**Hand-over after the visit to the server maker**

They want a 600 W hot-swap power module for a new rack server. Two share the load and either must carry it alone. Technicians change one with the server running, without tools. 30,000 a year, round-the-clock duty, dry air. Mid-priced: price counts, reliability counts more.

**Electrical**
- In: 100-240 V AC, 47-63 Hz, IEC 60320 C14 inlet on the exposed face.
- Out: 12 V, 49 A, within 5%; standby 5 V, 2 A.
- Rides through an 18 ms mains gap at 80% load.
- Earth pin to touchable metal 0.1 ohm at most; creepage from mains to output 6.4 mm or more.
- Status lamp on the face.

**Their bay, fixed** (mm, back from the mouth, up from the floor; module face flush with the mouth)
- Inside 99 wide, 41 high.
- Edge socket for a 1.6 card: 2 x 25 places at 2.54, key at the seventh from the left, slot 66.04 long, centred. Its mouth is at 274 and takes 8 of card; card underside 5 up.
- Retaining slot in the left wall: 4.5 to 15 back, 36 to 39 up, 3 deep.
- Floor lug 6 wide, 3 high, centred 24 from the module's left side, starting 258 back. It must keep an upside-down module out of the socket.
- In service, only the cord may stand more than 25 ahead of the mouth.

**Use**
- Air at up to 40 °C comes from inside the server and leaves at the face, at most 20 °C warmer, even after one failure in the cooling.
- Release effort 15 N at most. A 120 N pull, locked or not, does no harm.
- Mass 1.5 kg at most.

**Our means:** board assembly and test in house; outside suppliers for pressing, machining, die casting, moulding, extrusion, plating, painting, cable sets, wound parts and catalogue components.

# The design

Sizes are in mm. Left and right are as seen facing the exposed face.

**What the bay and the technician ask**

1. **Pull.** I size for 150 N, a quarter above the brief. Unlocked, it loads the handle and the front. Locked, it also loads the catch.
2. **Air.** I estimate 85 W of loss at 100 V mains, fans included. The 20 °C limit needs 85 / (1.13 × 1005 × 20) = 3.7 l/s. I aim for 15 °C, which needs 5.0 l/s.
3. **Case.** 98 × 40 × 270 leaves 0.5 on each side and 1 above. The card edge runs 12 past the rear, to 282, so 8 enters the socket.

**An inlet and two fans across 98**

4. **Two 38 mm fans, 28 deep.** One fan leaves no air after a failure. A 40 mm fan between two 0.8 sheets makes 41.6, too high for the bay; a 38 makes 39.6.
5. **Inlet on end.** Its cut-out is then 20 wide, and the fans with their gap take 76.3: 96.3 in all. Lying flat it would need 27.5 + 76.3 = 103.8. The price is that the right fan's frame reaches the case's right side, so the front has no right wall.

**A shell in three pieces**

6. **Separate front bracket, 0.8 steel.** The alternative is a face bent up from the base. The base is 1.0 thick to hold clinched standoffs, and 1.0 + 38 + 0.8 leaves 0.2 for fan frames that vary by 0.3. The inlet also snaps into a 0.8 panel. A separate front can be built up on the bench.
7. **Shallow base, deep cover.** The base's sides are 15 high, so the board can be reached from the side while it is wired. The 0.8 cover has lips inside those sides. Sheet of 1.5 for both would add about 340 g to 1,255 g and break the mass limit.
8. **Rear grille.** Thirteen columns of slots, 4.5 wide, give about 1,580 mm² in the rear wall: 3.2 m/s at 5.0 l/s. The bay's 6 mm lug cannot enter them.
9. **Key.** A notch 7 × 14 in the floor passes the lug. Upside down, the rear wall meets the lug and the card stops 4 short of the socket.

**Pulling without a tool**

10. **Folding handle.** Swung out, its 6 mm rod leaves 31 behind it for a finger. A fixed handle with that room would stand 37 ahead; one kept to 25 leaves 19, tight against a warm grille. Ours folds flat before the right fan. Taken as a beam on two ends, the bar sees 150 × 29.6 / 4 / 21.2 = 52 MPa.
11. **Posts on the left fan's holes.** Two 7 mm posts stand 30 apart, held by M3 × 32 screws through the fan. That length lies between the standard ones, but 30 would leave only 1.2 in the post and 35 would run into the handle's end. This needs no extra holes behind the face, but the left fan cannot be changed without taking the handle off. A wave washer beside each flat end holds the handle where it is put.
12. **One-piece latch.** A lever would need a pin and a return spring as well. A leaf of 0.8 stainless spring strip does all three jobs. It is riveted 54 behind the face, runs forward along the left wall and turns flat above the inlet as a tongue. The catch stands 2.4 proud, so 1.9 enters the slot with the module centred and 1.4 with it hard right. The leaf is formed 2.5° past its seat, so it presses on the wall. As drawn, it cuts up to 0.45 into the bracket's tail behind that wall: one of them must be reshaped.
13. **Thumb tab.** A moulded tab covers the tongue's front end. It reaches 21 ahead of the face.

**Live metal in an earthed box**

14. **One heat sink.** The bridge, three transistors and the boost diode lose 27.5 W. Seven fins, 17 × 97, give 0.023 m²; at an assumed 30 W/m²K that is about 40 °C above the air. The sink is tied to the mains side, so the devices sit on insulating pads and the sink stays clear of the case.
15. **Film.** A folded 0.4 polycarbonate liner lies under and beside the board, and a flat one under the cover. The tallest part, the boost choke, reaches 38.1; the upper film starts at 38.8.
16. **Earth.** The inlet's earth lead goes to its own M4 stud in the base, over a toothed washer that bites into the floor.
17. **Barrier.** Mains lies in front, output at the rear. The transformers that cross between them have pin rows 15 and 30.5 apart, which leaves room for an 8 mm copper-free barrier.

**Riding through the gap**

18. **Two bulk capacitors, 390 and 220 µF, 450 V.** Falling from 396 to 321 V, 390 µF gives 0.5 × 390 µF × (396² − 321²) = 10.5 J. At 480 W out and about 505 W drawn, that lasts 21 ms. Alone, a 390 µF capacitor more than about 13% under its rating would fall short, and 20% is the usual tolerance: 0.8 × 21 = 17 ms. The two make 610 µF; less 20% for tolerance and 20% for age, that leaves 390 µF and so the 21 ms. They are 50 and 35 long, so they lie down, the second behind the first with their leads side by side.

**Making, at 30,000 a year**

- Base, cover, bracket: progressive dies, plated after forming. Threads are in drawn collars.
- Latch spring: progressive die, with bends of four thicknesses.
- Tab: injection moulded, its pocket open along the draw.
- Handle: bent rod, milled, drilled, chromed. Posts: turned from bar, slotted, cross-drilled, nickel-plated.
- Sink: sawn extrusion, drilled and tapped.
- Liners and label: steel-rule die.
- Main board: four layers. Control card: two.
- Bought: ball-bearing fans, inlet, lamp and clip, power devices, wound parts, capacitors, connectors, fasteners.

**Assembly**

1. Screw the devices and the thermistor to the sink. Load sink, wound parts, capacitors and control card on the main board; solder.
2. Rivet the handle and its washers into the posts.
3. Rivet the bracket's corner and the latch; screw on the tab. Fit inlet, lamp and fans, then screw on the posts from behind.
4. Clinch standoffs and stud into the base; lay in the liner; screw down the board.
5. Slide the front on and drive its two floor screws. Fasten the earth tag and plug in the leads.
6. Lower the lined cover, slide it 2 forward and drive eleven screws.

**Check against the brief**

- Bay: met, 98 × 40.1 over the label in 99 × 41. The inlet's flange overhangs the left side by 0.7, ahead of the mouth.
- Retaining slot: not shown until the leaf clears the tail; the drawn catch lies 37.1 to 37.9 up.
- Lug: not assured, with nothing to spare for tolerances: the notch's 0.5 on each side is used up when the module lies hard against a side wall. It must grow to about 8 wide.
- Socket: met with the module fully home. The catch has about 0.5 of play behind the slot's edge, so the card can sit only 7.5 deep; contact there is to be tested.
- 25 ahead of the mouth in service: met, 21. The handle reaches 37 while it is swung out to pull.
- Mass: met, 1,255 g of 1,500.
- C14 inlet, lamp, no tools: met.
- Release 15 N: to be tested; estimate 9 N.
- 120 N pull: to be tested. At 150 N I estimate 150 MPa in the bracket and, locked, 780 MPa in the leaf. DC01 is assured for only 140, enough at 120 N but not at 150, so the bracket needs a stronger grade; the leaf needs full-hard strip, about 965.
- Air rise after one fan fails: to be tested. One fan gives 8 l/s free, but air can return through the dead one. If too much does, each fan needs a flap.
- Hold-up 18 ms: to be tested; estimate 21 ms with both capacitors 20% under their rating and then aged by 20%.
- 12 V within 5%, 5 V standby, mains range, load sharing: to be tested. The supervisor's firmware is still to be written.
- Creepage: to be checked on the finished copper and along the sleeved leads. Earth resistance: to be tested.
- Price: not costed.
- Round-the-clock life: not shown; fan and capacitor hours must be worked out for air that enters at 40 °C and reaches the fans up to 20 °C warmer.
- Changing with the server running: to be tested; the output's blocking transistors aren't in the model yet.

Trade-offs, some still open:
- Case screws hold in only 1.8 of thread.
- The flat tongue takes a set if pressed up or down with about 35 N. Open: a thumb can do that, so it needs a stop.
- The rear wall's lower edge starts to yield at about 30 N pressed at its middle; it still needs a deeper fold.
- Low-voltage leads cross the mains side, so they are sleeved and glued.
- 49 A runs in the board's copper without a busbar; its heating must be worked out before release.
- The second bulk capacitor takes the largest free patch of the mains side. The small parts have to go round it, and their places are still to be laid out.

**No slots near the mains**

The cover is closed above and beside the mains parts. A slot in its top would lie over bare ones with only the glued film to shut it: if that let go, a wire or a loose screw could reach the mains. Slots in its right side would need a gap in the film, and the live heat sink stands 5 behind that wall. Doing without them costs hardly any air: the film would shut a top slot, and the bay's wall stands 0.5 from the right side.

design.py (build123d, millimetres) builds the pieces and their assembly, and ends with product, the parts list, where each made piece names the folder of its shop programs. Its other words: bodies: what moves as one, the first standing still; joins: how the copies of a body hold; joints: a tree, each at 0 in the pose drawn; holds_by: the pair that keeps a setting, or hand, or load; flexible: thin and springy; stops: copies that meet at the end of a range; cables: drawn only; order: each copy with the way it comes from, and how far; show: about six seconds of the product at work; set: formed after fitting; part_of: the larger machine; limbs: a latch, tab or flap that bends as part of its piece; yearly: how many are made in a year; spec: the ratings, loads, sizes and flows of such a product; tools: tool points with their payload. Part 1 of 2:

FILE: design.py
import math

from build123d import *


# Case. Its pieces have their origin at its front, left, lower corner.
WIDTH, LENGTH, HEIGHT = 98, 270, 40
SHEET, BEND_R = 0.8, 0.4  # cover and bracket
BASE_SHEET, BASE_R, BASE_H = 1, 0.5, 15
JOGGLE = 35  # slope of the step that takes a lip inside its neighbour
RELIEF = 1
SEAM_Y, SIDE_Y = 31.2, 29.7  # where top and floor begin behind the bracket, and where the sides do
LIP_X, LIP_END = (2.5, 91), 40  # the bracket's lips
SKIRT_LIP_Z = 6  # lower edge of the cover's lips
LIP_SCREWS = [(14, 35.5), (WIDTH - 14, 35.5)]  # on top; the same two underneath
SIDE_SCREW_Z = 10.3
RIGHT_SCREWS = (37, 110, 180, 260)
LEFT_SCREWS = (74, *RIGHT_SCREWS[1:])
M3, M3_CLEAR, M3_HEAD, HEAD_H = 3, 3.2, 5.2, 0.7  # undercut countersunk heads
SEAT_DEPTH, COLLAR_H = 0.5, 1  # coined countersinks; drawn collars with 1.8 of thread
SIDE_HOLES = [(211, 34, 4), (253, 33, 5)]  # y, z, diameter
REAR_SLOTS, REAR_PITCH, REAR_SLOT_W, REAR_WRAP = 13, 6.5, 4.5, 6
REAR_Z, REAR_SILL, REAR_BAR_Z, REAR_BAR = 8, 3, 24, 2  # the rear wall's lower edge, the sill above it and its cross bar
REAR_FOLD, REAR_FOLD_X = 3.5, 6  # the lower edge is folded in
REAR_TAB_Y, REAR_TAB_TOP = 256, 36  # the rear wall's side tabs take the last side screws
KEY_X, KEY_W, KEY_L = 24, 7, 14  # a notch in the floor passes the bay's lug; upside down, the lug stops the case before the card edge enters
LABEL_W, LABEL_L, LABEL_Y, LABEL_T = 75, 95, 212, 0.1

# Face
FAN, FAN_T, FAN_PITCH, FAN_BORE, FAN_HUB, FAN_BLADES = 38, 28, 30, 36.6, 22, 5
FAN_GAP, FAN_ROOM = 0.3, 0.8  # beside and behind the frames, which vary by 0.3 across and 0.5 in depth
FAN_X = (40.7, 40.7 + FAN + FAN_GAP)
FAN_SCREW_D, FAN_SCREW_HEAD = 4, 6
GRILLE, GRILLE_HUB, GRILLE_EYE, SPOKE = 17.8, 24, 10, 2
FAN_Z = (HEIGHT / 2 - FAN_PITCH / 2, HEIGHT / 2 + FAN_PITCH / 2)
POST_X = FAN_X[0] + FAN_PITCH / 2
FAN_SCREWS = [(x, z) for x in (FAN_X[0] - FAN_PITCH / 2, FAN_X[1] - FAN_PITCH / 2, FAN_X[1] + FAN_PITCH / 2) for z in FAN_Z]
INLET_X, INLET_Z, INLET_CUT, INLET_FLANGE = 11, 17, (27.5, 20), (30.5, 23.4, 4.5)
INLET_PINS = [(-7, -2, 12.5), (7, -2, 12.5), (0, 2, 15.5)]  # IEC 60320 C14: live, neutral, earth; x, y, length
INLET_BEHIND, INLET_TAB = 16, 8
INLET_TOP = INLET_Z + INLET_CUT[0] / 2
LAMP_X, LAMP_Z, LAMP_HOLE, BEZEL_L = 18.4, 35.6, 4.5, 3.2

# Handle
ROD, HANDLE_REACH, HANDLE_R = 6, 26, 7
TANG, TANG_SHOULDER = 2, 4.2
POST_D, POST_L, PIVOT, POST_BEVEL = 7, 11, 8, 30
POST_THREAD, POST_DRILL = 6, 6.75  # the thread runs full right through into the slot
WAVE_GAP = 0.4  # a wave washer, 0.5 to 1 high when free, is squeezed beside each tang and holds the handle where it is put
POST_SLOT, HANDLE_SPAN = TANG + WAVE_GAP, FAN_PITCH - WAVE_GAP
SLOT_FLOOR, OVERSWING = PIVOT - ROD / 2 - 0.15, 2.5  # stops the handle, so many degrees past folded and past square
RIVET_D, RIVET_HOLE, RIVET_HEAD, FLUSH_HEAD = 2, 2.1, 3.7, 3.1

# Latch
LEAF, LEAF_R, LEAF_Z = 0.8, 3.2, (18, 35)
TONGUE_X, TONGUE_W, TONGUE_Z, TONGUE_TIP = 4.8, 5.8, 37.1, -14
FLANGE_Y, LEAF_ROOT, TAIL_END, NOTCH_R = (13, 26), 50, 66, 2.5
WALL_END, TAIL_Z = 27.4, (BASE_H + 0.2, 37)  # behind its end the left wall runs on inside the cover, as a tail that carries the leaf
LEAF_X, TAIL_SCREW = 2 * SHEET, (60, sum(LEAF_Z) / 2)
LEAF_RIVETS = [(LEAF_ROOT + 4, z) for z in (LEAF_Z[0] + 3.5, LEAF_Z[1] - 3.5)]
# The leaf leans out from its root until it lies on the wall; it is bent LEAF_FREE further than it sits, and presses there
LEAF_LEAN, LEAF_FREE = math.degrees(math.asin((LEAF_X - SHEET) / (LEAF_ROOT - FLANGE_Y[0]))), 2.5
LEAF_HINGE, LATCH_SWING = (LEAF_X + LEAF / 2, LEAF_ROOT, 0), 6.6
LEANING = Location(LEAF_HINGE) * Rotation(0, 0, -LEAF_LEAN) * Location(LEAF_HINGE).inverse()
# Two tabs, bent from the face and from the floor, are riveted inside the left wall and close the bracket's corner
TIE_GAP, FACE_TIE_END, FLOOR_TIE_Y, FLOOR_TIE_Z = 0.1, 8.5, 19, 9
TIE_RIVETS = [(5.5, 33.5), (23.2, 5.5)]
CATCH_Y, CATCH_X = 5, -1.4  # leaning, the catch stands 2.4 proud
LATCH_SLOT_X, LATCH_SLOT_Z = 15.3, TONGUE_Z - 0.6
TAB_W, TAB_L, TAB_H, TAB_KNEE, TAB_NOSE = 8.6, 14.5, 7, 8.5, 4
TAB_WALL, TAB_ROOF, TAB_DRAFT, TAB_RECESS = 1.1, 1.6, 1, 0.4
TAB_AT, TAB_SCREW = (TONGUE_X + TONGUE_W / 2, -6, TONGUE_Z + LEAF), -4.2

# Boards, liners and heat sink
BOARD_X, BOARD_Y, BOARD_Z, BOARD_T = (5, 93), (50, 268), 5, 1.6
BOARD_TOP = BOARD_Z + BOARD_T
EDGE_FINGERS, PIN_PITCH, EDGE_W, EDGE_END = 25, 2.54, 65.7, 282  # card edge for a socket of 2 x 25 at 2.54, its slot 66.04 long
EDGE_X, EDGE_LEAD_IN, FINGER_L = ((WIDTH - EDGE_W) / 2, (WIDTH + EDGE_W) / 2), 1.5, 9
FINGER_X = [WIDTH / 2 + PIN_PITCH * (k - (EDGE_FINGERS - 1) / 2) for k in range(EDGE_FINGERS)]
EDGE_KEY, EDGE_KEY_W = 6, 1.8  # the socket has a polarising key in place of its seventh pair of contacts
BOARD_SCREWS = [(9.5, 87), (88.5, 66.5), (9.5, 152), (88.5, 214), (9.5, 263), (88.5, 263)]
EARTH_STUD, M4, STUD_L, STANDOFF_D, TOOTHED, TAG_T = (11, 44.5), 4, 10, 4.2, 0.5, 0.75
FILM, FILM_R, FILM_X, FILM_Y, FILM_TOP = 0.4, 0.6, 4.2, (49, 268), 37
CARD_X, CARD_Y, CARD_L, CARD_H, CARD_PINS, CARD_ROW = 7.5, 118, 50, 26, 12, 3.5
SINK_X, SINK_Y, SINK_WEB, FIN_L, FIN_T, FIN_PITCH, FINS = 70, (83, 180), 5, 17, 1.3, 4.5, 7
SINK_LIFT, FOOT_X, FOOT_W, FOOT_THREAD = 5, 6.5, 6, 5.5  # the sink stands on a foot that is set back 4 from the mains copper
SINK_FEET = [(SINK_X + FOOT_X, y) for y in (108, 172)]
DEVICE_Y, DEVICE_Z, PAD_T, BRIDGE_T, TO247_T = (95, 116, 134, 152, 170), 19, 0.3, 3.5, 5
DEVICE_X = SINK_X - PAD_T - 2.7
LEADS, LEAD_PLAY, BOBBIN = 1.5, 0.3, 3  # leads stand out under the board; ferrite cores stand above it on their bobbins
TO247_PINS = [(0, 5.45), (0, 0), (0, -5.45)]
# Large parts of the main board by their references: place, lead diameter, leads from pin 1 on
PARTS = {
    "D1": ((SINK_X - PAD_T - 2.3, DEVICE_Y[0]), 1.2, [(0, 5.08 * (1.5 - k)) for k in range(4)]),
    "D2": ((DEVICE_X, DEVICE_Y[2]), 1.3, TO247_PINS[::2]),
    **{f"Q{k}": ((DEVICE_X, DEVICE_Y[n]), 1.3, TO247_PINS) for k, n in ((1, 1), (2, 3), (3, 4))},
    **{f"L{k}": ((x, 66.5), 1, [(-5, -7.5), (5, -7.5), (5, 7.5), (-5, 7.5)]) for k, x in ((1, 42), (2, 75))},
    "L3": ((52.5, 120), 1.2, [(-5, 0), (5, 0)]),
    "L4": ((55, 171.5), 1, [(0, -5), (0, 5)]),
    "T1": ((67.5, 200), 1.8, [(0, -15.25), (-11.5, -15.25), *[(4.5 * k, 15.25) for k in range(-3, 4)]]),
    "T2": ((16, 200), 0.8, [(7.5, -7.5), (2.5, -7.5), (-2.5, -7.5), (-7.5, -7.5), (-2.5, 7.5), (2.5, 7.5)]),
    "T3": ((52.5, 154), 0.6, [(-4, -1.5), (-4, 1.5), (4, -2.5), (4, -5), (4, 5), (4, 2.5)]),
    "C1": ((26, 143), 1.2, [(5, 0), (-5, 0)]),
    "C2": ((33, 148), 1.2, [(-5, 0), (5, 0)]),
    "D11": ((9.5, 252), 0.6, [(0, -1), (0, 1)]),
    "J2": ((CARD_X + BOARD_T + PIN_PITCH / 2, CARD_Y), 0.8, [(0, PIN_PITCH * (k - (CARD_PINS - 1) / 2)) for k in range(CARD_PINS)]),
}
MAINS_PLUG, FAN_PLUGS, LAMP_PLUG, SENSOR_PLUG, PLUG_H = (11, 70), [(9.5, 228), (9.5, 241)], PARTS["D11"][0], (37.5, 227.3), 6

UP, DOWN = (Align.CENTER, Align.CENTER, Align.MIN), (Align.CENTER, Align.CENTER, Align.MAX)
RUN = 1 / math.tan(math.radians(JOGGLE))  # a joggle's length for each mm of its step


def facing(point, normal):
    return Plane(point, z_dir=normal).location


def side_screws(depth=0):
    """Places of the side screws, z outward, so deep under the case's skin."""
    return [facing((WIDTH - depth, y, SIDE_SCREW_Z), (1, 0, 0)) for y in RIGHT_SCREWS] + [facing((depth, y, SIDE_SCREW_Z), (-1, 0, 0)) for y in LEFT_SCREWS]


def top_screws(depth=0):
    return [facing((x, y, HEIGHT - depth), (0, 0, 1)) for x, y in LIP_SCREWS]


def floor_screws(depth=0):
    return [facing((x, y, depth), (0, 0, -1)) for x, y in LIP_SCREWS]


def tail_screw(depth=0):
    return facing((depth, *TAIL_SCREW), (-1, 0, 0))


def fan_screws():
    return [Plane((x, 0, z), (1, 0, 0), (0, -1, 0)).location for x, z in FAN_SCREWS]


def wall_rivets(places, depth=0):
    return [facing((depth, y, z), (-1, 0, 0)) for y, z in places]


def block(x, y, z):
    """A box between two values on each axis."""
    return Solid.make_box(x[1] - x[0], y[1] - y[0], z[1] - z[0], Plane((x[0], y[0], z[0])))


def section(plane, middle_line, thickness, radius):
    """The section of a bent sheet: straights joined by arcs."""
    points = [Vector(point) for point in middle_line]
    ways = [(b - a).normalized() for a, b in zip(points, points[1:])]
    skins = []
    for side in (thickness / 2, -thickness / 2):
        aside = [Vector(-way.Y, way.X) * side for way in ways]
        start, skin = points[0] + aside[0], []
        for k, corner in enumerate(points[1:-1]):
            back = (radius + thickness / 2) * math.tan(math.radians(ways[k].get_angle(ways[k + 1])) / 2)
            enter, leave = corner + aside[k] - ways[k] * back, corner + aside[k + 1] + ways[k + 1] * back
            skin += [Edge.make_line(start, enter), Edge.make_tangent_arc(enter, ways[k], leave)]
            start = leave
        skins.append(skin + [Edge.make_line(start, points[-1] + aside[-1])])
    ends = [Edge.make_line(skins[0][k] @ at, skins[1][k] @ at) for k, at in ((0, 0), (-1, 1))]
    return plane * Face(Wire(skins[0] + skins[1] + ends))


def countersink(head):
    with BuildPart() as cutter:
        Cone(head / 2 - SEAT_DEPTH, head / 2, SEAT_DEPTH, align=DOWN)
        Cylinder(head / 2 - SEAT_DEPTH, BASE_SHEET, align=DOWN)
    return cutter.part


def collar():
    return Solid.make_cylinder((M3 + SHEET) / 2, SHEET + COLLAR_H, Plane.XY.offset(-SHEET - COLLAR_H))


def thread():
    return Solid.make_cylinder(M3 / 2, SHEET + COLLAR_H, Plane.XY.offset(-SHEET - COLLAR_H))


def key_notch():
    return block((KEY_X - KEY_W / 2, KEY_X + KEY_W / 2), (LENGTH - KEY_L, LENGTH), (0, BOARD_Z))


def make_base():
    mid, corner = BASE_SHEET / 2, BASE_SHEET + BASE_R
    ear, root = EDGE_X[0] - 1 - REAR_FOLD_X, LENGTH - corner - RELIEF
    with BuildPart() as base:
        line = [(mid, BASE_H), (mid, mid), (WIDTH - mid, mid), (WIDTH - mid, BASE_H)]
        extrude(section(Plane.XZ.offset(-SIDE_Y), line, BASE_SHEET, BASE_R), LENGTH - SIDE_Y, dir=(0, 1, 0))
        fillet(base.edges().filter_by(Axis.X).group_by(Axis.Z)[-1], 1.5)
        add(block((0, WIDTH), (0, SEAM_Y), (0, corner + 0.5)), mode=Mode.SUBTRACT)
        add(key_notch(), mode=Mode.SUBTRACT)
        for x in (REAR_FOLD_X, WIDTH - REAR_FOLD_X - ear):  # ears close the rear beside the card edge
            add(block((x - RELIEF, x + ear + RELIEF), (root, LENGTH), (0, BASE_SHEET)), mode=Mode.SUBTRACT)
            extrude(section(Plane.YZ.offset(x), [(root, mid), (LENGTH - mid, mid), (LENGTH - mid, REAR_Z - 0.3)], BASE_SHEET, BASE_R), ear, dir=(1, 0, 0))
        with Locations(*side_screws(), *floor_screws()):
            add(countersink(M3_HEAD), mode=Mode.SUBTRACT)
        with Locations(*BOARD_SCREWS):
            Cylinder(STANDOFF_D / 2, BASE_SHEET, align=UP, mode=Mode.SUBTRACT)
        with Locations(EARTH_STUD):
            Cylinder(M4 / 2, BASE_SHEET, align=UP, mode=Mode.SUBTRACT)
    return base.part


def make_cover():
    mid, corner, step = SHEET / 2, SHEET + BEND_R, BASE_H + BASE_SHEET * RUN
    left = [(mid + BASE_SHEET, SKIRT_LIP_Z), (mid + BASE_SHEET, BASE_H + 0.1), (mid, step + 0.1), (mid, HEIGHT - mid)]
    rear = [(SEAM_Y, HEIGHT - mid), (LENGTH - mid, HEIGHT - mid), (LENGTH - mid, REAR_Z + mid), (LENGTH - REAR_FOLD, REAR_Z + mid)]
    bend = [(mid + BASE_SHEET, LENGTH - REAR_FOLD), (mid + BASE_SHEET, LENGTH - mid), (REAR_FOLD_X - RELIEF, LENGTH - mid)]
    with BuildPart() as cover:
        line = left + [(WIDTH - x, z) for x, z in reversed(left)]
        extrude(section(Plane.XZ.offset(-SIDE_Y), line, SHEET, BEND_R), LENGTH - corner - 0.5 - SIDE_Y, dir=(0, 1, 0))
        extrude(section(Plane.YZ.offset(2.5), rear, SHEET, BEND_R), WIDTH - 5, dir=(1, 0, 0))
        add(block((0, WIDTH), (0, SEAM_Y), (HEIGHT - corner - 0.5, HEIGHT)), mode=Mode.SUBTRACT)
        add(block((0, 2), (0, TAIL_END + 0.5), (0, step + 0.5)), mode=Mode.SUBTRACT)  # the lips end short of the bracket's tail and of the rear tabs
        add(block((0, WIDTH), (REAR_TAB_Y - 0.5, LENGTH - REAR_FOLD), (0, step + 0.5)), mode=Mode.SUBTRACT)
        for x, line in ((0, bend), (WIDTH - REAR_FOLD_X, [(WIDTH - x, y) for x, y in bend])):
            add(block((x, x + REAR_FOLD_X), (LENGTH - REAR_FOLD, LENGTH - corner), (0, step + 0.5)), mode=Mode.SUBTRACT)
            add(block((x, x + REAR_FOLD_X), (LENGTH - corner, LENGTH), (0, REAR_Z + corner + 0.5)), mode=Mode.SUBTRACT)
            extrude(section(Plane.XY.offset(SKIRT_LIP_Z), line, SHEET, BEND_R), REAR_TAB_TOP - SKIRT_LIP_Z, dir=(0, 0, 1))
            add(block((line[0][0] - mid, line[0][0] + mid), (REAR_TAB_Y, LENGTH - REAR_FOLD), (SKIRT_LIP_Z, step + 0.5)))
        with Locations(*side_screws(BASE_SHEET)):
            add(collar())
            add(thread(), mode=Mode.SUBTRACT)
        with Locations(*top_screws(), tail_screw()):
            add(countersink(M3_HEAD), mode=Mode.SUBTRACT)
        with BuildSketch(Plane.YZ.offset(WIDTH)):
            for y, z, d in SIDE_HOLES:
                with Locations((y, z)):
                    Circle(d / 2)
        extrude(amount=-SHEET, mode=Mode.SUBTRACT)
        with Locations((WIDTH / 2, 0)), GridLocations(REAR_PITCH, 0, REAR_SLOTS, 1):  # the grille's upper row runs round the bend
            for z in ((REAR_Z + REAR_SILL, REAR_BAR_Z - REAR_BAR / 2), (REAR_BAR_Z + REAR_BAR / 2, HEIGHT)):
                add(block((-REAR_SLOT_W / 2, REAR_SLOT_W / 2), (LENGTH - REAR_WRAP, LENGTH), z), mode=Mode.SUBTRACT)
    return cover.part


def grille():
    """Four windows between spokes, round a disc with an eye."""
    side, corner, web = 11, 7.2, SPOKE / math.sqrt(2)
    half = [(side, side + web), (side, GRILLE - side + corner), (corner, GRILLE)]
    with BuildSketch() as windows:
        with PolarLocations(0, 4):
            Polygon((0, web), *half, *[(-x, y) for x, y in reversed(half)], align=None)
        Circle(GRILLE_HUB / 2, mode=Mode.SUBTRACT)
        Circle(GRILLE_EYE / 2)
    return windows.sketch


def make_bracket():
    mid, corner, knee, ear = SHEET / 2, SHEET + BEND_R, SHEET + FAN_T + FAN_ROOM, SEAM_Y - 0.2
    top, cut, tie, root = HEIGHT - mid, knee - 0.8, SHEET + TIE_GAP + mid, corner + RELIEF
    line = [(LIP_END, top - SHEET), (knee + SHEET * RUN, top - SHEET), (knee, top), (mid, top),
            (mid, mid), (knee, mid), (knee + BASE_SHEET * RUN, mid + BASE_SHEET), (LIP_END, mid + BASE_SHEET)]
    with BuildPart() as bracket:
        extrude(section(Plane.YZ, line, SHEET, BEND_R), WIDTH, dir=(1, 0, 0))
        for x, y in (((0, LIP_X[0]), WALL_END), ((LIP_X[1], WIDTH), cut)):
            add(block(x, (y, LIP_END), (0, HEIGHT)), mode=Mode.SUBTRACT)
        for z in (0, HEIGHT - SHEET):  # ears that close the seam beside the lips
            add(block((LIP_X[1] + RELIEF, WIDTH), (cut, ear), (z, z + SHEET)))
        for x, y, z in ((RELIEF, (0, WALL_END), (0, INLET_TOP)), (root, (FLOOR_TIE_Y - RELIEF, WALL_END), (0, SHEET)),
                        (root, (0, SHEET), (INLET_TOP, HEIGHT)), (root, (FLANGE_Y[0] - RELIEF, WALL_END), (HEIGHT - SHEET, HEIGHT)),
                        (INLET_X, (0, SHEET), (INLET_TOP - INLET_CUT[0], INLET_TOP)), (LATCH_SLOT_X, (0, corner + 0.3), (LATCH_SLOT_Z, HEIGHT))):
            add(block((0, x), y, z), mode=Mode.SUBTRACT)
        # Left wall, bent down from the top. It is lower where the catch passes, and its front edge closes the inlet's cut-out
        extrude(section(Plane.XZ.offset(-WALL_END), [(root, top), (mid, top), (mid, LATCH_SLOT_Z)], SHEET, BEND_R), WALL_END - FLANGE_Y[0], dir=(0, -1, 0))
        add(block((0, SHEET), (0, WALL_END), (0, LATCH_SLOT_Z)))
        add(block((0, SHEET), (0, SIDE_Y - 0.3), (0, TAIL_Z[0] - RELIEF)))
        tail = [(mid, WALL_END), (mid, WALL_END + 0.8), (mid + SHEET, WALL_END + 0.8 + SHEET * RUN), (mid + SHEET, TAIL_END)]
        extrude(section(Plane.XY.offset(TAIL_Z[0]), tail, SHEET, BEND_R), TAIL_Z[1] - TAIL_Z[0], dir=(0, 0, 1))
        extrude(section(Plane.XY.offset(INLET_TOP), [(root, mid), (tie, mid), (tie, FACE_TIE_END)], SHEET, BEND_R), LATCH_SLOT_Z - INLET_TOP, dir=(0, 0, 1))
        extrude(section(Plane.XZ.offset(-WALL_END), [(root, mid), (tie, mid), (tie, FLOOR_TIE_Z)], SHEET, BEND_R), WALL_END - FLOOR_TIE_Y, dir=(0, -1, 0))
        with Locations(*wall_rivets(TIE_RIVETS), *wall_rivets(LEAF_RIVETS, SHEET)):
            add(countersink(FLUSH_HEAD), mode=Mode.SUBTRACT)
            Hole(RIVET_HOLE / 2, root)
        with BuildSketch(Plane.XZ):
            with Locations(*[(x, HEIGHT / 2) for x in FAN_X]):
                add(grille())
            with Locations((INLET_X, INLET_Z)):
                RectangleRounded(*INLET_CUT, 1, rotation=90)
            with Locations((LAMP_X, LAMP_Z)):
                Circle(LAMP_HOLE / 2)
            with Locations(*[(POST_X, z) for z in FAN_Z]):
                Circle(M3_CLEAR / 2)
        extrude(amount=-SHEET, mode=Mode.SUBTRACT)
        with Locations(*fan_screws()):
            add(countersink(FAN_SCREW_HEAD), mode=Mode.SUBTRACT)
        with Locations(*top_screws(SHEET), *floor_screws(BASE_SHEET), tail_screw(SHEET)):
            add(collar())
            add(thread(), mode=Mode.SUBTRACT)
    return bracket.part

def make_latch():
    """A leaf along the left wall; its flange runs forward as the tongue and carries the catch."""
    (front, back), (foot, head), mid = FLANGE_Y, LEAF_Z, LEAF_HINGE[0]
    right, flat, fold = TONGUE_X + TONGUE_W, LEAF_X + LEAF + LEAF_R, TONGUE_Z - LEAF_R
    neck, behind = INLET_TOP + 0.5, INLET_BEHIND + 0.7
    with BuildPart() as arm:
        line = [(mid, neck), (mid, TONGUE_Z + LEAF / 2), (right, TONGUE_Z + LEAF / 2)]
        extrude(section(Plane.XZ.offset(-front), line, LEAF, LEAF_R), back - front, dir=(0, 1, 0))
        with BuildSketch(Plane.YZ.offset(LEAF_X)) as leaf:
            Polygon((front, neck), (behind, neck), (behind, foot), (LEAF_ROOT - 1, foot), (LEAF_ROOT - 1, head),
                    (back + 2 * NOTCH_R, head), (back + 2 * NOTCH_R, fold), (front, fold), align=None)
            fillet(leaf.vertices().filter_by(lambda corner: corner.X == behind), 1)
            with Locations((back + NOTCH_R, fold)):  # a round relief ends the flange
                Circle(NOTCH_R, mode=Mode.SUBTRACT)
        extrude(amount=LEAF)
        with BuildSketch(Plane.XY.offset(TONGUE_Z)) as tongue:
            Polygon((TONGUE_X, TONGUE_TIP + 2), (TONGUE_X + 1.5, TONGUE_TIP), (right, TONGUE_TIP), (right, front), (flat, front),
                    (flat, front - RELIEF), (LEAF_X, front - RELIEF), (CATCH_X, CATCH_Y + 1), (CATCH_X, CATCH_Y), (TONGUE_X, CATCH_Y), align=None)
            fillet(tongue.vertices().sort_by_distance((TONGUE_X, CATCH_Y))[0], 1.5)
            with Locations((TAB_AT[0], TAB_AT[1] + TAB_SCREW)):
                Circle(M3_CLEAR / 2, mode=Mode.SUBTRACT)
        extrude(amount=LEAF)
    with BuildPart() as latch:
        line = [(mid, TAIL_END), (mid, LEAF_ROOT), (LEANING * Location((mid, LEAF_ROOT - 2))).position]
        extrude(section(Plane.XY.offset(foot), line, LEAF, LEAF_R), head - foot, dir=(0, 0, 1))
        add(LEANING * arm.part)
        with Locations(*wall_rivets(LEAF_RIVETS, LEAF_X)):
            Hole(RIVET_HOLE / 2, LEAF)
        with Locations(tail_screw(LEAF_X)):
            Hole((M3 + SHEET) / 2 + 0.3, LEAF)
    return latch.part


def tab_outline(wall=0):
    half, length = TAB_W / 2 - wall, TAB_L - wall
    with BuildSketch() as outline:
        Polygon((half, 0), (-half, 0), (-half, -TAB_KNEE + wall / 3), (half - TAB_NOSE + 1.5 * wall, -length), (half, -length), align=None)
        fillet(outline.vertices().sort_by(Axis.Y)[2], 6 - wall)
        fillet(outline.vertices().group_by(Axis.Y)[0], 2.6 - wall)
    return outline.sketch


def tab_pocket():
    """Open below and behind; its ceiling lies on the tongue."""
    with BuildPart() as pocket:
        with BuildSketch(Plane.XY.offset(TAB_ROOF - TAB_H)):
            add(tab_outline(TAB_WALL))
        extrude(amount=TAB_H - TAB_ROOF, taper=TAB_DRAFT)
    return pocket.part


def make_tab():
    slope = Vector(TAB_W - TAB_NOSE, TAB_KNEE - TAB_L)
    with BuildPart() as tab:
        with BuildSketch(Plane.XY.offset(TAB_ROOF - TAB_H)):
            add(tab_outline())
        extrude(amount=TAB_H, taper=TAB_DRAFT)
        fillet(tab.edges().group_by(Axis.Z)[-1], 0.7)
        with Locations(*[Vector(-TAB_W / 2, -TAB_KNEE, TAB_ROOF - TAB_H) + slope * share for share in (0.35, 0.55, 0.75)]):  # ridges for the thumb
            Cone(0.35, 0.2, TAB_H - 1, align=UP)
        add(tab_pocket(), mode=Mode.SUBTRACT)
        with Locations((0, TAB_SCREW, TAB_ROOF)):
            Cylinder(M3_HEAD / 2 + 0.4, TAB_RECESS, align=DOWN, mode=Mode.SUBTRACT)
        with Locations((0, TAB_SCREW, TAB_ROOF - TAB_RECESS)):
            Cone(M3_HEAD / 2 - HEAD_H, M3_HEAD / 2, HEAD_H, align=DOWN, mode=Mode.SUBTRACT)
            Cylinder(M3_CLEAR / 2, TAB_ROOF, align=DOWN, mode=Mode.SUBTRACT)
    return tab.part


def make_handle():
    """Origin on the pivots' axis, midway between them."""
    leg, tip = HANDLE_SPAN / 2, -ROD / 2
    with BuildPart() as handle:
        with BuildLine(Plane.XZ):
            FilletPolyline((tip, leg), (HANDLE_REACH, leg), (HANDLE_REACH, -leg), (tip, -leg), radius=HANDLE_R)
        with BuildSketch(Plane((tip, 0, leg), z_dir=(1, 0, 0))):
            Circle(ROD / 2)
        sweep()
        with Locations(*[(tip, 0, z + side * (TANG + ROD) / 2) for z in (leg, -leg) for side in (1, -1)]):
            Box(TANG_SHOULDER - tip, ROD, ROD, align=(Align.MIN, Align.CENTER, Align.CENTER), mode=Mode.SUBTRACT)
        with BuildSketch():  # the tangs' rear corners are round, to pass the slots' floors
            Rectangle(ROD / 2, ROD / 2, align=(Align.MAX, Align.MIN))
            Circle(ROD / 2, mode=Mode.SUBTRACT)
            Circle(RIVET_HOLE / 2)
        extrude(amount=leg + ROD, both=True, mode=Mode.SUBTRACT)
    return handle.part


def make_post():
    """Stands on z = 0; its slot runs along x."""
    with BuildPart() as post:
        Cylinder(POST_D / 2, POST_L, align=UP)
        with Locations((0, 0, SLOT_FLOOR)):
            Box(POST_D, POST_SLOT, POST_L, align=UP, mode=Mode.SUBTRACT)
        with Locations(Location((0, 0, POST_L), (0, POST_BEVEL, 0))):  # the handle's shoulder passes this bevel
            Box(POST_D, POST_D, POST_D, align=(Align.MIN, Align.CENTER, Align.MIN), mode=Mode.SUBTRACT)
        with Locations((0, 0, PIVOT)):
            Cylinder(RIVET_HOLE / 2, POST_D, rotation=(90, 0, 0), mode=Mode.SUBTRACT)
        Cylinder(M3 / 2, POST_THREAD, align=UP, mode=Mode.SUBTRACT)
        Cylinder(1.25, POST_DRILL, align=UP, mode=Mode.SUBTRACT)
    return post.part


def make_liner():
    """Insulates the board from floor and sides."""
    x, z = FILM_X + FILM / 2, BASE_SHEET + FILM / 2
    with BuildPart() as liner:
        line = [(x, FILM_TOP), (x, z), (WIDTH - x, z), (WIDTH - x, FILM_TOP)]
        extrude(section(Plane.XZ.offset(-FILM_Y[0]), line, FILM, FILM_R), FILM_Y[1] - FILM_Y[0], dir=(0, 1, 0))
        with Locations(*BOARD_SCREWS):
            Cylinder(STANDOFF_D / 2 + 0.2, BOARD_Z, align=UP, mode=Mode.SUBTRACT)
        add(key_notch(), mode=Mode.SUBTRACT)
    return liner.part


def make_top_liner():
    """Stuck inside the cover along its edges, over bare mains parts."""
    with BuildPart() as liner:
        with BuildSketch():
            with Locations((WIDTH / 2, FILM_Y[0])):
                RectangleRounded(WIDTH - 2 * FILM_X, LENGTH - REAR_WRAP - 1 - FILM_Y[0], 2, align=(Align.CENTER, Align.MIN))
        extrude(amount=FILM)
    return liner.part


def make_label():
    with BuildPart() as label:
        with BuildSketch():
            RectangleRounded(LABEL_W, LABEL_L, 1)
        extrude(amount=LABEL_T)
    return label.part


def sink_section():
    """The devices' screws come out between two fins."""
    fins = [DEVICE_Z + (2.5 - k) * FIN_PITCH for k in range(FINS)]
    with BuildSketch() as profile:
        with Locations((0, SINK_LIFT)):
            Rectangle(SINK_WEB, fins[0] + FIN_T / 2 - SINK_LIFT, align=Align.MIN)
        with Locations((FOOT_X, 0)):
            Rectangle(FOOT_W, fins[-2] + FIN_T / 2, align=(Align.CENTER, Align.MIN))
        with Locations(*[(SINK_WEB, z) for z in fins]):
            Rectangle(FIN_L, FIN_T, align=(Align.MIN, Align.CENTER))
        fillet(profile.vertices(), 0.5)
    return profile.sketch


def make_primary_sink():
    """Web and fins along the air; origin on the board, under the front end of its flat face."""
    start, end = SINK_Y
    with BuildPart() as sink:
        with BuildSketch(Plane.XZ):
            add(sink_section())
        extrude(amount=start - end)
        with Locations(*[facing((0, y - start, DEVICE_Z), (-1, 0, 0)) for y in DEVICE_Y]):
            Hole(M3 / 2, SINK_WEB + 1)
        with Locations(*[facing((FOOT_X, y - start, 0), (0, 0, -1)) for _, y in SINK_FEET]):
            Hole(M3 / 2, FOOT_THREAD)
            Hole(1.25, FOOT_THREAD + 1.5)
    return sink.part


def board_outline():
    (left, right), (front, back), (near, far) = BOARD_X, BOARD_Y, EDGE_X
    with BuildSketch() as outline:
        Polygon((left, front), (right, front), (right, back), (far, back), (far, EDGE_END), (near, EDGE_END), (near, back), (left, back), align=None)
        fillet(outline.vertices().filter_by(lambda corner: corner.Y <= back), 1)
        chamfer(outline.vertices().group_by(Axis.Y)[-1], EDGE_LEAD_IN)
        with Locations((FINGER_X[EDGE_KEY], EDGE_END)):
            SlotOverall(2 * FINGER_L, EDGE_KEY_W, rotation=90, mode=Mode.SUBTRACT)
            RegularPolygon(EDGE_LEAD_IN, 4, mode=Mode.SUBTRACT)
    return outline.sketch


def make_main_board():
    """Filter, boost stage, half bridge, standby supply and output."""
    with BuildPart() as board:
        with BuildSketch():
            add(board_outline())
            with Locations(*BOARD_SCREWS, *SINK_FEET):
                Circle(M3_CLEAR / 2, mode=Mode.SUBTRACT)
            for at, lead, pins in PARTS.values():
                with Locations(at), Locations(*pins):
                    Circle((lead + LEAD_PLAY) / 2, mode=Mode.SUBTRACT)
        extrude(amount=BOARD_T)
    return board.part


def make_control_card():
    """Carries the controllers of the boost stage and the half bridge."""
    with BuildPart() as card:
        with BuildSketch():
            RectangleRounded(CARD_L, CARD_H, 1, align=(Align.CENTER, Align.MIN))
            with Locations((0, CARD_ROW)), GridLocations(PIN_PITCH, 0, CARD_PINS, 1):
                Circle(0.5, mode=Mode.SUBTRACT)
        extrude(amount=BOARD_T)
    return card.part


# Bought parts, by their outer sizes

def make_fan_frame():
    """The outlet, with struts and motor, is at z = 0."""
    barrel, flare = FAN / 2 + 0.6, FAN / 2 + 1.2
    with BuildPart() as frame:
        Box(FAN, FAN, FAN_T, align=UP)
        with Locations((0, 0, 2.5)):
            Box(FAN, FAN_PITCH - 1, FAN_T - 4.3, align=UP, mode=Mode.SUBTRACT)
        with BuildSketch(Plane.XZ):
            Polygon((0, 0), (flare, 0), (flare, 2.5), (barrel, 10), (barrel, FAN_T - 3.3), (flare, FAN_T - 1.8), (flare, FAN_T), (0, FAN_T), align=None)
        revolve(axis=Axis.Z)
        with GridLocations(FAN_PITCH, FAN_PITCH, 2, 2):
            Cylinder(2.8, FAN_T, align=UP)
            Cylinder(M3_CLEAR / 2, FAN_T, align=UP, mode=Mode.SUBTRACT)
        with BuildSketch():
            RectangleRounded(FAN, FAN, 3)
            Circle(FAN_BORE / 2, mode=Mode.SUBTRACT)
        extrude(amount=FAN_T, mode=Mode.INTERSECT)
        Cylinder(FAN_HUB / 2, 4, align=UP)
        with PolarLocations(FAN / 2 - 4.5, 4, start_angle=45):
            Box(9, 1.6, 4, align=UP)
    return frame.part


def make_fan_rotor():
    low, high, tip = 4.5, FAN_T - 0.5, FAN_BORE / 2 - 0.5
    with BuildPart() as blade:
        for r, lean in ((FAN_HUB / 2 - 4, 65), (tip + 1, 45)):
            with BuildSketch(Plane((r, 0, (low + high) / 2), (0, math.cos(math.radians(lean)), math.sin(math.radians(lean))), (1, 0, 0))):
                with BuildLine():
                    ThreePointArc((-11, 0), (0, 2.2), (11, 0))
                    ThreePointArc((11, 0), (0, 1.2), (-11, 0))
                make_face()
        loft()
        Cylinder(tip, high, align=UP, mode=Mode.INTERSECT)
    with BuildPart() as rotor:
        with Locations((0, 0, low)):
            Cylinder(FAN_HUB / 2, high - low, align=UP)
        with PolarLocations(0, FAN_BLADES):
            add(blade.part)
    return rotor.part


def make_inlet():
    """IEC 60320 C14, snap-in; the flange's back is at z = 0 and the earth pin toward +y."""
    width, height, thick = INLET_FLANGE
    x, y, floor, clip = 24.25 / 2, 16.3 / 2, thick - 17, INLET_CUT[0] / 2
    with BuildPart() as inlet:
        with BuildSketch():
            RectangleRounded(width, height, 1.2)
        extrude(amount=thick)
        fillet(inlet.edges().group_by(Axis.Z)[-1], 0.4)
        with BuildSketch():
            RectangleRounded(INLET_CUT[0] - 0.4, INLET_CUT[1] - 0.4, 1.5)
        extrude(amount=-INLET_BEHIND)
        with BuildSketch(Plane.XY.offset(thick)) as recess:
            Polygon((-x, -y), (x, -y), (x, y - 4.8), (x - 4.8, y), (4.8 - x, y), (-x, y - 4.8), align=None)
            fillet(recess.vertices().group_by(Axis.Y)[0], 2.5)
        extrude(amount=floor - thick, mode=Mode.SUBTRACT)
        for px, py, length in INLET_PINS:
            with Locations((px, py, floor)):
                Box(2, 4, length, align=UP)
            chamfer(inlet.edges(Select.LAST).group_by(Axis.Z)[-1], 0.6)
            with Locations((px, py, -INLET_BEHIND)):
                Box(0.8, 4.8, INLET_TAB, align=DOWN)
        with BuildSketch(Plane.XZ):
            Polygon((clip - 0.5, -SHEET - 0.05), (clip + 0.6, -SHEET - 0.05), (clip - 0.5, -7), align=None)
            mirror(about=Plane.YZ)
        extrude(amount=4, both=True)
    return inlet.part


def make_bezel():
    hole = LAMP_HOLE / 2
    with BuildPart() as bezel:
        with BuildSketch(Plane.XZ):
            Polygon((1.55, 0.8), (2.6, 0.8), (3, 0.4), (3, 0), (hole - 0.05, 0), (hole - 0.05, -SHEET - 0.05), (hole + 0.3, -SHEET - 0.05), (2.05, -BEZEL_L), (1.55, -BEZEL_L), align=None)
        revolve(axis=Axis.Z)
    return bezel.part


def make_lamp():
    with BuildPart() as lamp:
        Cylinder(1.5, 5.2, align=UP)
        fillet(lamp.edges().sort_by(Axis.Z)[-1], 1.4)
        Cylinder(1.9, 1, align=UP)
        with GridLocations(PIN_PITCH, 0, 2, 1):
            Box(0.5, 0.5, 4, align=DOWN)
    return lamp.part


def cross_recess(span, depth):
    with BuildPart() as cross:
        with BuildSketch():
            Rectangle(span, span / 4.5)
            Rectangle(span / 4.5, span)
        extrude(amount=-depth)
        Cone(span / 6, span / 2 + 0.1, depth, align=DOWN, mode=Mode.INTERSECT)
    return cross.part


def flat_screw(d, length, head, proud=0):
    """Undercut countersunk head for thin sheet; its cone begins at z = 0."""
    with BuildPart() as screw:
        Cone(head / 2 - HEAD_H, head / 2, HEAD_H, align=DOWN)
        Cylinder(d / 2, length, align=DOWN)
        if proud:
            Cylinder(head / 2, proud, align=UP)
        with Locations((0, 0, proud)):
            add(cross_recess(0.6 * head, 1.4), mode=Mode.SUBTRACT)
    return screw.part


def pan_screw(length):
    with BuildPart() as screw:
        Cylinder(2.8, 2.4, align=UP)
        fillet(screw.edges().sort_by(Axis.Z)[-1], 1.2)
        Cylinder(M3 / 2, length, align=DOWN)
        with Locations((0, 0, 2.4)):
            add(cross_recess(3, 1.6), mode=Mode.SUBTRACT)
    return screw.part


def rivet(grip, flush=False):
    """Semi-tubular, as set: the work lies between z = 0 and the rolled end at -grip."""
    with BuildPart() as pin:
        if flush:
            Cone(RIVET_D / 2, FLUSH_HEAD / 2, (FLUSH_HEAD - RIVET_D) / 2, align=DOWN)
        else:
            Cylinder(RIVET_HEAD / 2, 0.6, align=UP)
            fillet(pin.edges().sort_by(Axis.Z)[-1], 0.5)
        Cylinder(RIVET_D / 2, grip, align=DOWN)
        with Locations((0, 0, -grip)):
            Cylinder(1.5, 0.4, align=DOWN)
            Cylinder(0.7, 1, mode=Mode.SUBTRACT)
    return pin.part


def ring(outer, inner, height):
    with BuildPart() as part:
        Cylinder(outer / 2, height, align=UP)
        Cylinder(inner / 2, height, align=UP, mode=Mode.SUBTRACT)
    return part.part


def make_nut():
    """Square, so that the tab's pocket keeps it from turning."""
    with BuildPart() as nut:
        with BuildSketch():
            Rectangle(5.5, 5.5)
            Circle(M3 / 2, mode=Mode.SUBTRACT)
        extrude(amount=2.4)
    return nut.part


def hexagon_nut():
    with BuildPart() as nut:
        with BuildSketch():
            RegularPolygon(3.5, 6, major_radius=False)
            Circle(M4 / 2, mode=Mode.SUBTRACT)
        extrude(amount=3.2)
    return nut.part


def ring_tag(outer, screw):
    """A ring with a barrel along x, whose mouth lies 7.5 beyond the ring."""
    with BuildPart() as tag:
        with BuildSketch():
            Circle(outer / 2)
            Rectangle(outer / 2 + 3, 2.8, align=(Align.MIN, Align.CENTER))
            Circle(screw / 2 + 0.1, mode=Mode.SUBTRACT)
        extrude(amount=TAG_T)
        with BuildSketch(Plane((outer / 2 + 1.5, 0, 1.65), z_dir=(1, 0, 0))):
            Circle(1.65)
            Circle(0.9, mode=Mode.SUBTRACT)
        extrude(amount=6)
    return tag.part


def leads(reference, height):
    """A part's leads, from under the board to so high above it."""
    _, lead, pins = PARTS[reference]
    return [Solid.make_cylinder(lead / 2, height + BOARD_T + LEADS, Plane((x, y, -BOARD_T - LEADS))) for x, y in pins]


def power_package(reference, width, height, thick, back):
    """Stands on its leads, its back toward +x."""
    with BuildPart() as package:
        add(block((back - thick, back), (-width / 2, width / 2), (4, 4 + height)))
        with Locations((0, 0, DEVICE_Z)):
            Cylinder(1.8, 4 * thick, rotation=(0, 90, 0), mode=Mode.SUBTRACT)
        add(leads(reference, 5))
    return package.part


def thermal_pad(width):
    with BuildPart() as pad:
        with BuildSketch(Plane.YZ):
            with Locations((0, -4.5)):
                Rectangle(width, 24)
            Circle(M3_CLEAR / 2, mode=Mode.SUBTRACT)
        extrude(amount=-PAD_T)
    return pad.part


def ring_choke(reference, diameter, width, base):
    """A wound ring, upright on its base plate."""
    with BuildPart() as choke:
        with Locations(Location((0, 0, diameter / 2 + 1), (0, 90, 0))):
            Cylinder(diameter / 2, width)
            Cylinder(diameter / 7, width, mode=Mode.SUBTRACT)
        fillet(choke.edges().filter_by(GeomType.CIRCLE), diameter / 7)
        Box(width, base, 2, align=UP)
        add(leads(reference, 1))
    return choke.part


def transformer(reference, base, core, coil):
    """A ferrite core round its coil, on a bobbin whose base carries the pins."""
    with BuildPart() as wound:
        Box(*base, BOBBIN, align=UP)
        with Locations((0, 0, BOBBIN + core[2] / 2)):
            Box(*core)
            Cylinder(coil / 2, 0.7 * core[2])
        add(leads(reference, 1))
    return wound.part


def bulk_capacitor(reference, length):
    """Lies on the board, its leads bent down."""
    with BuildPart() as can:
        with BuildSketch(Plane((0, -3, 12.5), z_dir=(0, -1, 0))):
            Circle(12.5)
        extrude(amount=length)
        fillet(can.edges().filter_by(GeomType.CIRCLE), 1)
        add(leads(reference, 12.5))
        with Locations(*[(x, -1.5, 12.5) for x, _ in PARTS[reference][2]]):
            Box(1.4, 4.4, 1.4)
    return can.part


def make_card_header():
    with BuildPart() as header:
        Box(PIN_PITCH, CARD_PINS * PIN_PITCH, 2.5, align=UP)
        add(leads("J2", CARD_ROW + 0.5))
        with Locations(*[(0.5, y, CARD_ROW + 0.5) for _, y in PARTS["J2"][2]]):
            Box(PIN_PITCH / 2 + BOARD_T + LEADS, 0.64, 0.64, align=(Align.MAX, Align.CENTER, Align.CENTER))
    return header.part


def make_lamp_plug():
    with BuildPart() as plug:
        Box(4.5, 6, PLUG_H, align=UP)
        add(leads("D11", 1))
    return plug.part


def on_board(reference):
    return Location((*PARTS[reference][0], BOARD_TOP))


def on_face(x, z, y=0, x_dir=(1, 0, 0)):
    return Plane((x, y, z), x_dir, (0, -1, 0)).location


SENSOR_AT = Plane((SINK_X - PAD_T - BRIDGE_T, DEVICE_Y[0], BOARD_TOP + DEVICE_Z), (0, 1, 1), (-1, 0, 0)).location  # under the bridge's screw

if __name__ == "__main__":
    frame, rotor, post, pad = make_fan_frame(), make_fan_rotor(), make_post(), thermal_pad(17.5)
    case_screw, fan_screw = flat_screw(M3, 3.5, M3_HEAD), flat_screw(FAN_SCREW_D, 10, FAN_SCREW_HEAD, 0.2)
    short_screw, device_screw, post_screw = pan_screw(6), pan_screw(10), pan_screw(32)
    pivot_rivet, latch_rivet, tie_rivet = rivet(POST_D), rivet(SHEET + LEAF, flush=True), rivet(2 * SHEET + TIE_GAP, flush=True)
    standoff, wave_washer = ring(STANDOFF_D, M3, BOARD_Z), ring(4.5, 2.2, WAVE_GAP)
    transistor, line_choke = power_package("Q1", 16, 21, TO247_T, 2.7), ring_choke("L1", 24, 14, 19)
    fans = [Plane((x, SHEET, HEIGHT / 2), (1, 0, 0), (0, 1, 0)).location for x in FAN_X]
    tab_screw = LEANING * Location(TAB_AT) * Location((0, TAB_SCREW))
    assembly = Compound(children=[
        Location() * make_base(),  # Base-1
        Location() * make_cover(),  # Cover-1
        Location() * make_bracket(),  # Front bracket-1
        Location() * make_latch(),  # Latch spring-1
        LEANING * Location(TAB_AT) * make_tab(),  # Latch tab-1
        tab_screw * Location((0, 0, TAB_ROOF - TAB_RECESS)) * flat_screw(M3, 5, M3_HEAD),  # Tab screw-1
        tab_screw * Location((0, 0, -LEAF - 2.4)) * make_nut(),  # Tab nut-1
        *[place * latch_rivet for place in wall_rivets(LEAF_RIVETS, SHEET)],  # Latch rivet
        *[place * tie_rivet for place in wall_rivets(TIE_RIVETS)],  # Corner rivet
        Location((POST_X, -PIVOT, HEIGHT / 2)) * make_handle(),  # Handle-1
        *[on_face(POST_X, z) * post for z in FAN_Z],  # Handle post

        *[facing((POST_X, -PIVOT, HEIGHT / 2 + way * (HANDLE_SPAN + TANG) / 2), (0, 0, way)) * wave_washer for way in (-1, 1)],  # Wave washer
        *[facing((POST_X, -PIVOT, z + way * POST_D / 2), (0, 0, way)) * pivot_rivet for z, way in zip(FAN_Z, (1, -1))],  # Pivot rivet
        *[facing((POST_X, SHEET + FAN_T, z), (0, 1, 0)) * post_screw for z in FAN_Z],  # Post screw

        *[place * frame for place in fans],  # Fan frame
        *[place * rotor for place in fans],  # Fan rotor
        *[place * fan_screw for place in fan_screws()],  # Fan screw
        on_face(INLET_X, INLET_Z, x_dir=(0, 0, 1)) * make_inlet(),  # Mains inlet-1
        on_face(LAMP_X, LAMP_Z) * make_bezel(),  # Lamp bezel-1
        on_face(LAMP_X, LAMP_Z, BEZEL_L + 1) * make_lamp(),  # Lamp-1
        *[place * case_screw for place in floor_screws() + top_screws() + side_screws() + [tail_screw()]],  # Case screw
        Location((WIDTH / 2, LABEL_Y, HEIGHT)) * make_label(),  # Rating label-1
        Location() * make_liner(),  # Liner-1
        Location((0, 0, HEIGHT - SHEET - FILM)) * make_top_liner(),  # Top liner-1
        *[Location(at) * standoff for at in BOARD_SCREWS],  # Standoff
        Location((0, 0, BOARD_Z)) * make_main_board(),  # Main board-1
        *[Location((*at, BOARD_TOP)) * short_screw for at in BOARD_SCREWS],  # Board screw
        Location(EARTH_STUD) * Solid.make_cylinder(M4 / 2, STUD_L),  # Earth stud-1
        Location((*EARTH_STUD, BASE_SHEET)) * ring(8, M4 + 0.3, TOOTHED),  # Toothed washer-1
        Location((*EARTH_STUD, BASE_SHEET + TOOTHED)) * ring_tag(8, M4),  # Earth tag-1
        Location((*EARTH_STUD, BASE_SHEET + TOOTHED + TAG_T)) * hexagon_nut(),  # Earth nut-1
        Location((SINK_X, SINK_Y[0], BOARD_TOP)) * make_primary_sink(),  # Primary heat sink-1
        *[facing((*at, BOARD_Z), (0, 0, -1)) * short_screw for at in SINK_FEET],  # Sink screw
        Location((SINK_X, DEVICE_Y[0], BOARD_TOP + DEVICE_Z)) * thermal_pad(23),  # Bridge pad-1
        *[Location((SINK_X, y, BOARD_TOP + DEVICE_Z)) * pad for y in DEVICE_Y[1:]],  # Thermal pad
        SENSOR_AT * ring_tag(6, M3),  # Sink thermistor-1
        SENSOR_AT * Location((0, 0, TAG_T)) * device_screw,  # Device screw-1
        *[facing((SINK_X - PAD_T - TO247_T, y, BOARD_TOP + DEVICE_Z), (-1, 0, 0)) * device_screw for y in DEVICE_Y[1:]],  # Device screw
        on_board("D1") * power_package("D1", 22, 18.5, BRIDGE_T, 2.3),  # Bridge rectifier-1
        on_board("Q1") * transistor,  # Boost transistor-1
        on_board("D2") * power_package("D2", 16, 21, TO247_T, 2.7),  # Boost diode-1
        *[on_board(q) * transistor for q in ("Q2", "Q3")],  # Bridge transistor
        *[on_board(choke) * line_choke for choke in ("L1", "L2")],  # Line choke
        on_board("L3") * ring_choke("L3", 30.5, 18, 16),  # Boost choke-1
        on_board("L4") * transformer("L4", (14, 20), (6, 20, 20), 13),  # Resonant choke-1
        on_board("T1") * transformer("T1", (33, 35), (32, 22, 25), 27),  # Main transformer-1
        on_board("T2") * transformer("T2", (19, 19), (19, 5, 16), 14),  # Standby transformer-1
        on_board("T3") * transformer("T3", (11, 13), (10, 5, 10), 8),  # Drive transformer-1
        on_board("C1") * bulk_capacitor("C1", 50),  # Bulk capacitor-1
        on_board("C2") * Rotation(0, 0, 180) * bulk_capacitor("C2", 35),  # Second bulk capacitor-1
        on_board("D11") * make_lamp_plug(),  # Lamp connector-1
        on_board("J2") * make_card_header(),  # Card header-1
        Plane((CARD_X, CARD_Y, BOARD_TOP + 0.5), (0, 1, 0), (1, 0, 0)).location * make_control_card(),  # Control card-1
    ])


def copies(name, first, last=None):
    return [f"{name}-{k}" for k in (range(first, last + 1) if last else range(1, first + 1))]


def put(names, way, travel):
    return {"put": names, "from": way, "travel": travel}


def cable(d, colour, *stations):
    return {"d": d, "finish": f"{colour} plastic", "through": [["case", list(at), list(way)] for at, way in stations]}


def male(d, pitch, length):
    return [{"male": True, "d": d, "pitch": pitch, "from": [0, 0, -HEAD_H], "to": [0, 0, -length]}]


ABOVE, BELOW, FRONT, BACK, LEFT, RIGHT = (0, 0, 1), (0, 0, -1), (0, -1, 0), (0, 1, 0), (-1, 0, 0), (1, 0, 0)
FAN_UNIT = "axial fan 38 x 38 x 28, 12 V 10 W 17 CFM 350 Pa, PWM, ball bearings"
ON_PRIMARY_SINK = ["Bridge rectifier-1", "Boost transistor-1", "Boost diode-1", *copies("Bridge transistor", 2)]
CLINCHED = [*copies("Standoff", len(BOARD_SCREWS)), "Earth stud-1"]
WOUND = [*copies("Line choke", 2), "Boost choke-1", "Resonant choke-1", "Main transformer-1", "Standby transformer-1", "Drive transformer-1"]
TAB_ENDS = [(INLET_X - y, INLET_BEHIND + INLET_TAB, INLET_Z + x) for x, y, _ in INLET_PINS]
PLUG_TOP, DUCT_Z = BOARD_TOP + PLUG_H, BOARD_TOP + 26.3

product = {
    "name": "600 W hot-swap redundant server power module",
    "yearly": 30000,
    "part_of": "server with a 1+1 power cage",
    "pieces": {
        "Base": {"folder": "base", "material": "steel DC01", "finish": "nickel"},
        "Cover": {"folder": "cover", "material": "steel DC01", "finish": "nickel"},
        "Front bracket": {"folder": "bracket", "material": "steel DC01", "finish": "zinc steel"},
        "Latch spring": {"folder": "latch", "material": "stainless spring steel 301", "finish": "stainless steel", "flexible": True},
        "Latch tab": {"folder": "tab", "material": "PC-ABS V0", "finish": "#1b6a4a plastic"},
        "Handle": {"folder": "handle", "material": "mild steel S235", "finish": "chrome"},
        "Handle post": {"folder": "post", "material": "free-cutting steel 11SMnPb30", "finish": "nickel"},
        "Liner": {"folder": "liner", "material": "PC V0", "finish": "black plastic", "flexible": True},
        "Top liner": {"folder": "top_liner", "material": "PC V0", "finish": "black plastic", "flexible": True},
        "Rating label": {"folder": "label", "material": "PET", "finish": "#8b8b72 plastic", "flexible": True},
        "Primary heat sink": {"folder": "primary_sink", "material": "aluminium 6063-T6", "finish": "aluminium"},
        "Main board": {"folder": "main_board", "material": "FR4"},
        "Control card": {"folder": "control_card", "material": "FR4"},
        "Fan frame": {"bought": FAN_UNIT, "material": "PBT-GF30 V0", "finish": "#2a2a2e plastic", "grams": 28},
        "Fan rotor": {"bought": FAN_UNIT, "material": "PBT-GF30 V0", "finish": "black plastic", "grams": 17},
        "Mains inlet": {"bought": "IEC appliance inlet C14, 10 A 250 V, snap-in, 0.8 mm panel", "material": "PA6 V0", "finish": "black plastic", "grams": 11},
        "Lamp bezel": {"bought": "snap-in panel clip for a 3 mm LED", "material": "PA6 V0", "finish": "black plastic", "grams": 0.1, "flexible": True},
        "Lamp": {"bought": "LED 3", "finish": "clear"},
        # Against the fans' shaking the earth nut has its toothed washer, and the other machine screws a locking patch
        "Case screw": {"bought": "thin-head countersunk screw for sheet M3 x 3.5, undercut head 5.2 x 0.7, cross recess", "material": "steel", "finish": "nickel", "grams": 0.3, "threads": male(M3, 0.5, 3.5)},
        "Tab screw": {"bought": "thin-head countersunk screw for sheet M3 x 5, undercut head 5.2 x 0.7, cross recess", "material": "steel", "finish": "blackened steel", "grams": 0.3, "threads": male(M3, 0.5, 5)},
        "Fan screw": {"bought": "self-tapping fan screw 4 x 10, countersunk, cross recess", "material": "steel", "finish": "nickel", "grams": 0.9, "threads": male(FAN_SCREW_D, -1.4, 10)},
        "Tab nut": {"bought": "square nut M3, 5.5 x 2.4", "material": "steel", "finish": "zinc steel", "grams": 0.4,
                    "threads": [{"male": False, "d": M3, "pitch": 0.5, "from": [0, 0, 0], "to": [0, 0, 2.4]}]},
        "Wave washer": {"bought": "wave washer DIN 137 A2, 2.2 x 4.5 x 0.3", "material": "spring steel", "finish": "blackened steel", "grams": 0.03},
        "Post screw": {"bought": "ISO7045 M3x32"},
        "Device screw": {"bought": "ISO7045 M3x10"},
        **{name: {"bought": "ISO7045 M3x6"} for name in ("Board screw", "Sink screw")},
        "Earth stud": {"bought": "STUD M4x10"},
        "Earth nut": {"bought": "ISO4032 M4"},
        "Standoff": {"bought": "STANDOFF M3x5"},
        "Pivot rivet": {"bought": "semi-tubular rivet 2 x 8, oval head, steel", "material": "steel", "finish": "nickel", "grams": 0.2, "set": True},
        **{name: {"bought": "semi-tubular rivet 2 x 2.5, small countersunk head, steel", "material": "steel", "finish": "nickel", "grams": 0.05, "set": True}
           for name in ("Latch rivet", "Corner rivet")},
        "Earth tag": {"bought": "crimp ring terminal M4, 0.5-1.5 mm2", "material": "copper, tinned", "finish": "tin", "grams": 0.5},
        "Toothed washer": {"bought": "toothed lock washer DIN 6797 M4", "material": "spring steel", "finish": "zinc steel", "grams": 0.1},
        **{name: {"bought": f"insulating thermal pad for {package}, 0.3 mm, 3 W/mK, 4 kV", "material": "silicone", "finish": "grey rubber", "grams": 0.3}
           for name, package in (("Thermal pad", "TO-247"), ("Bridge pad", "GBU"))},
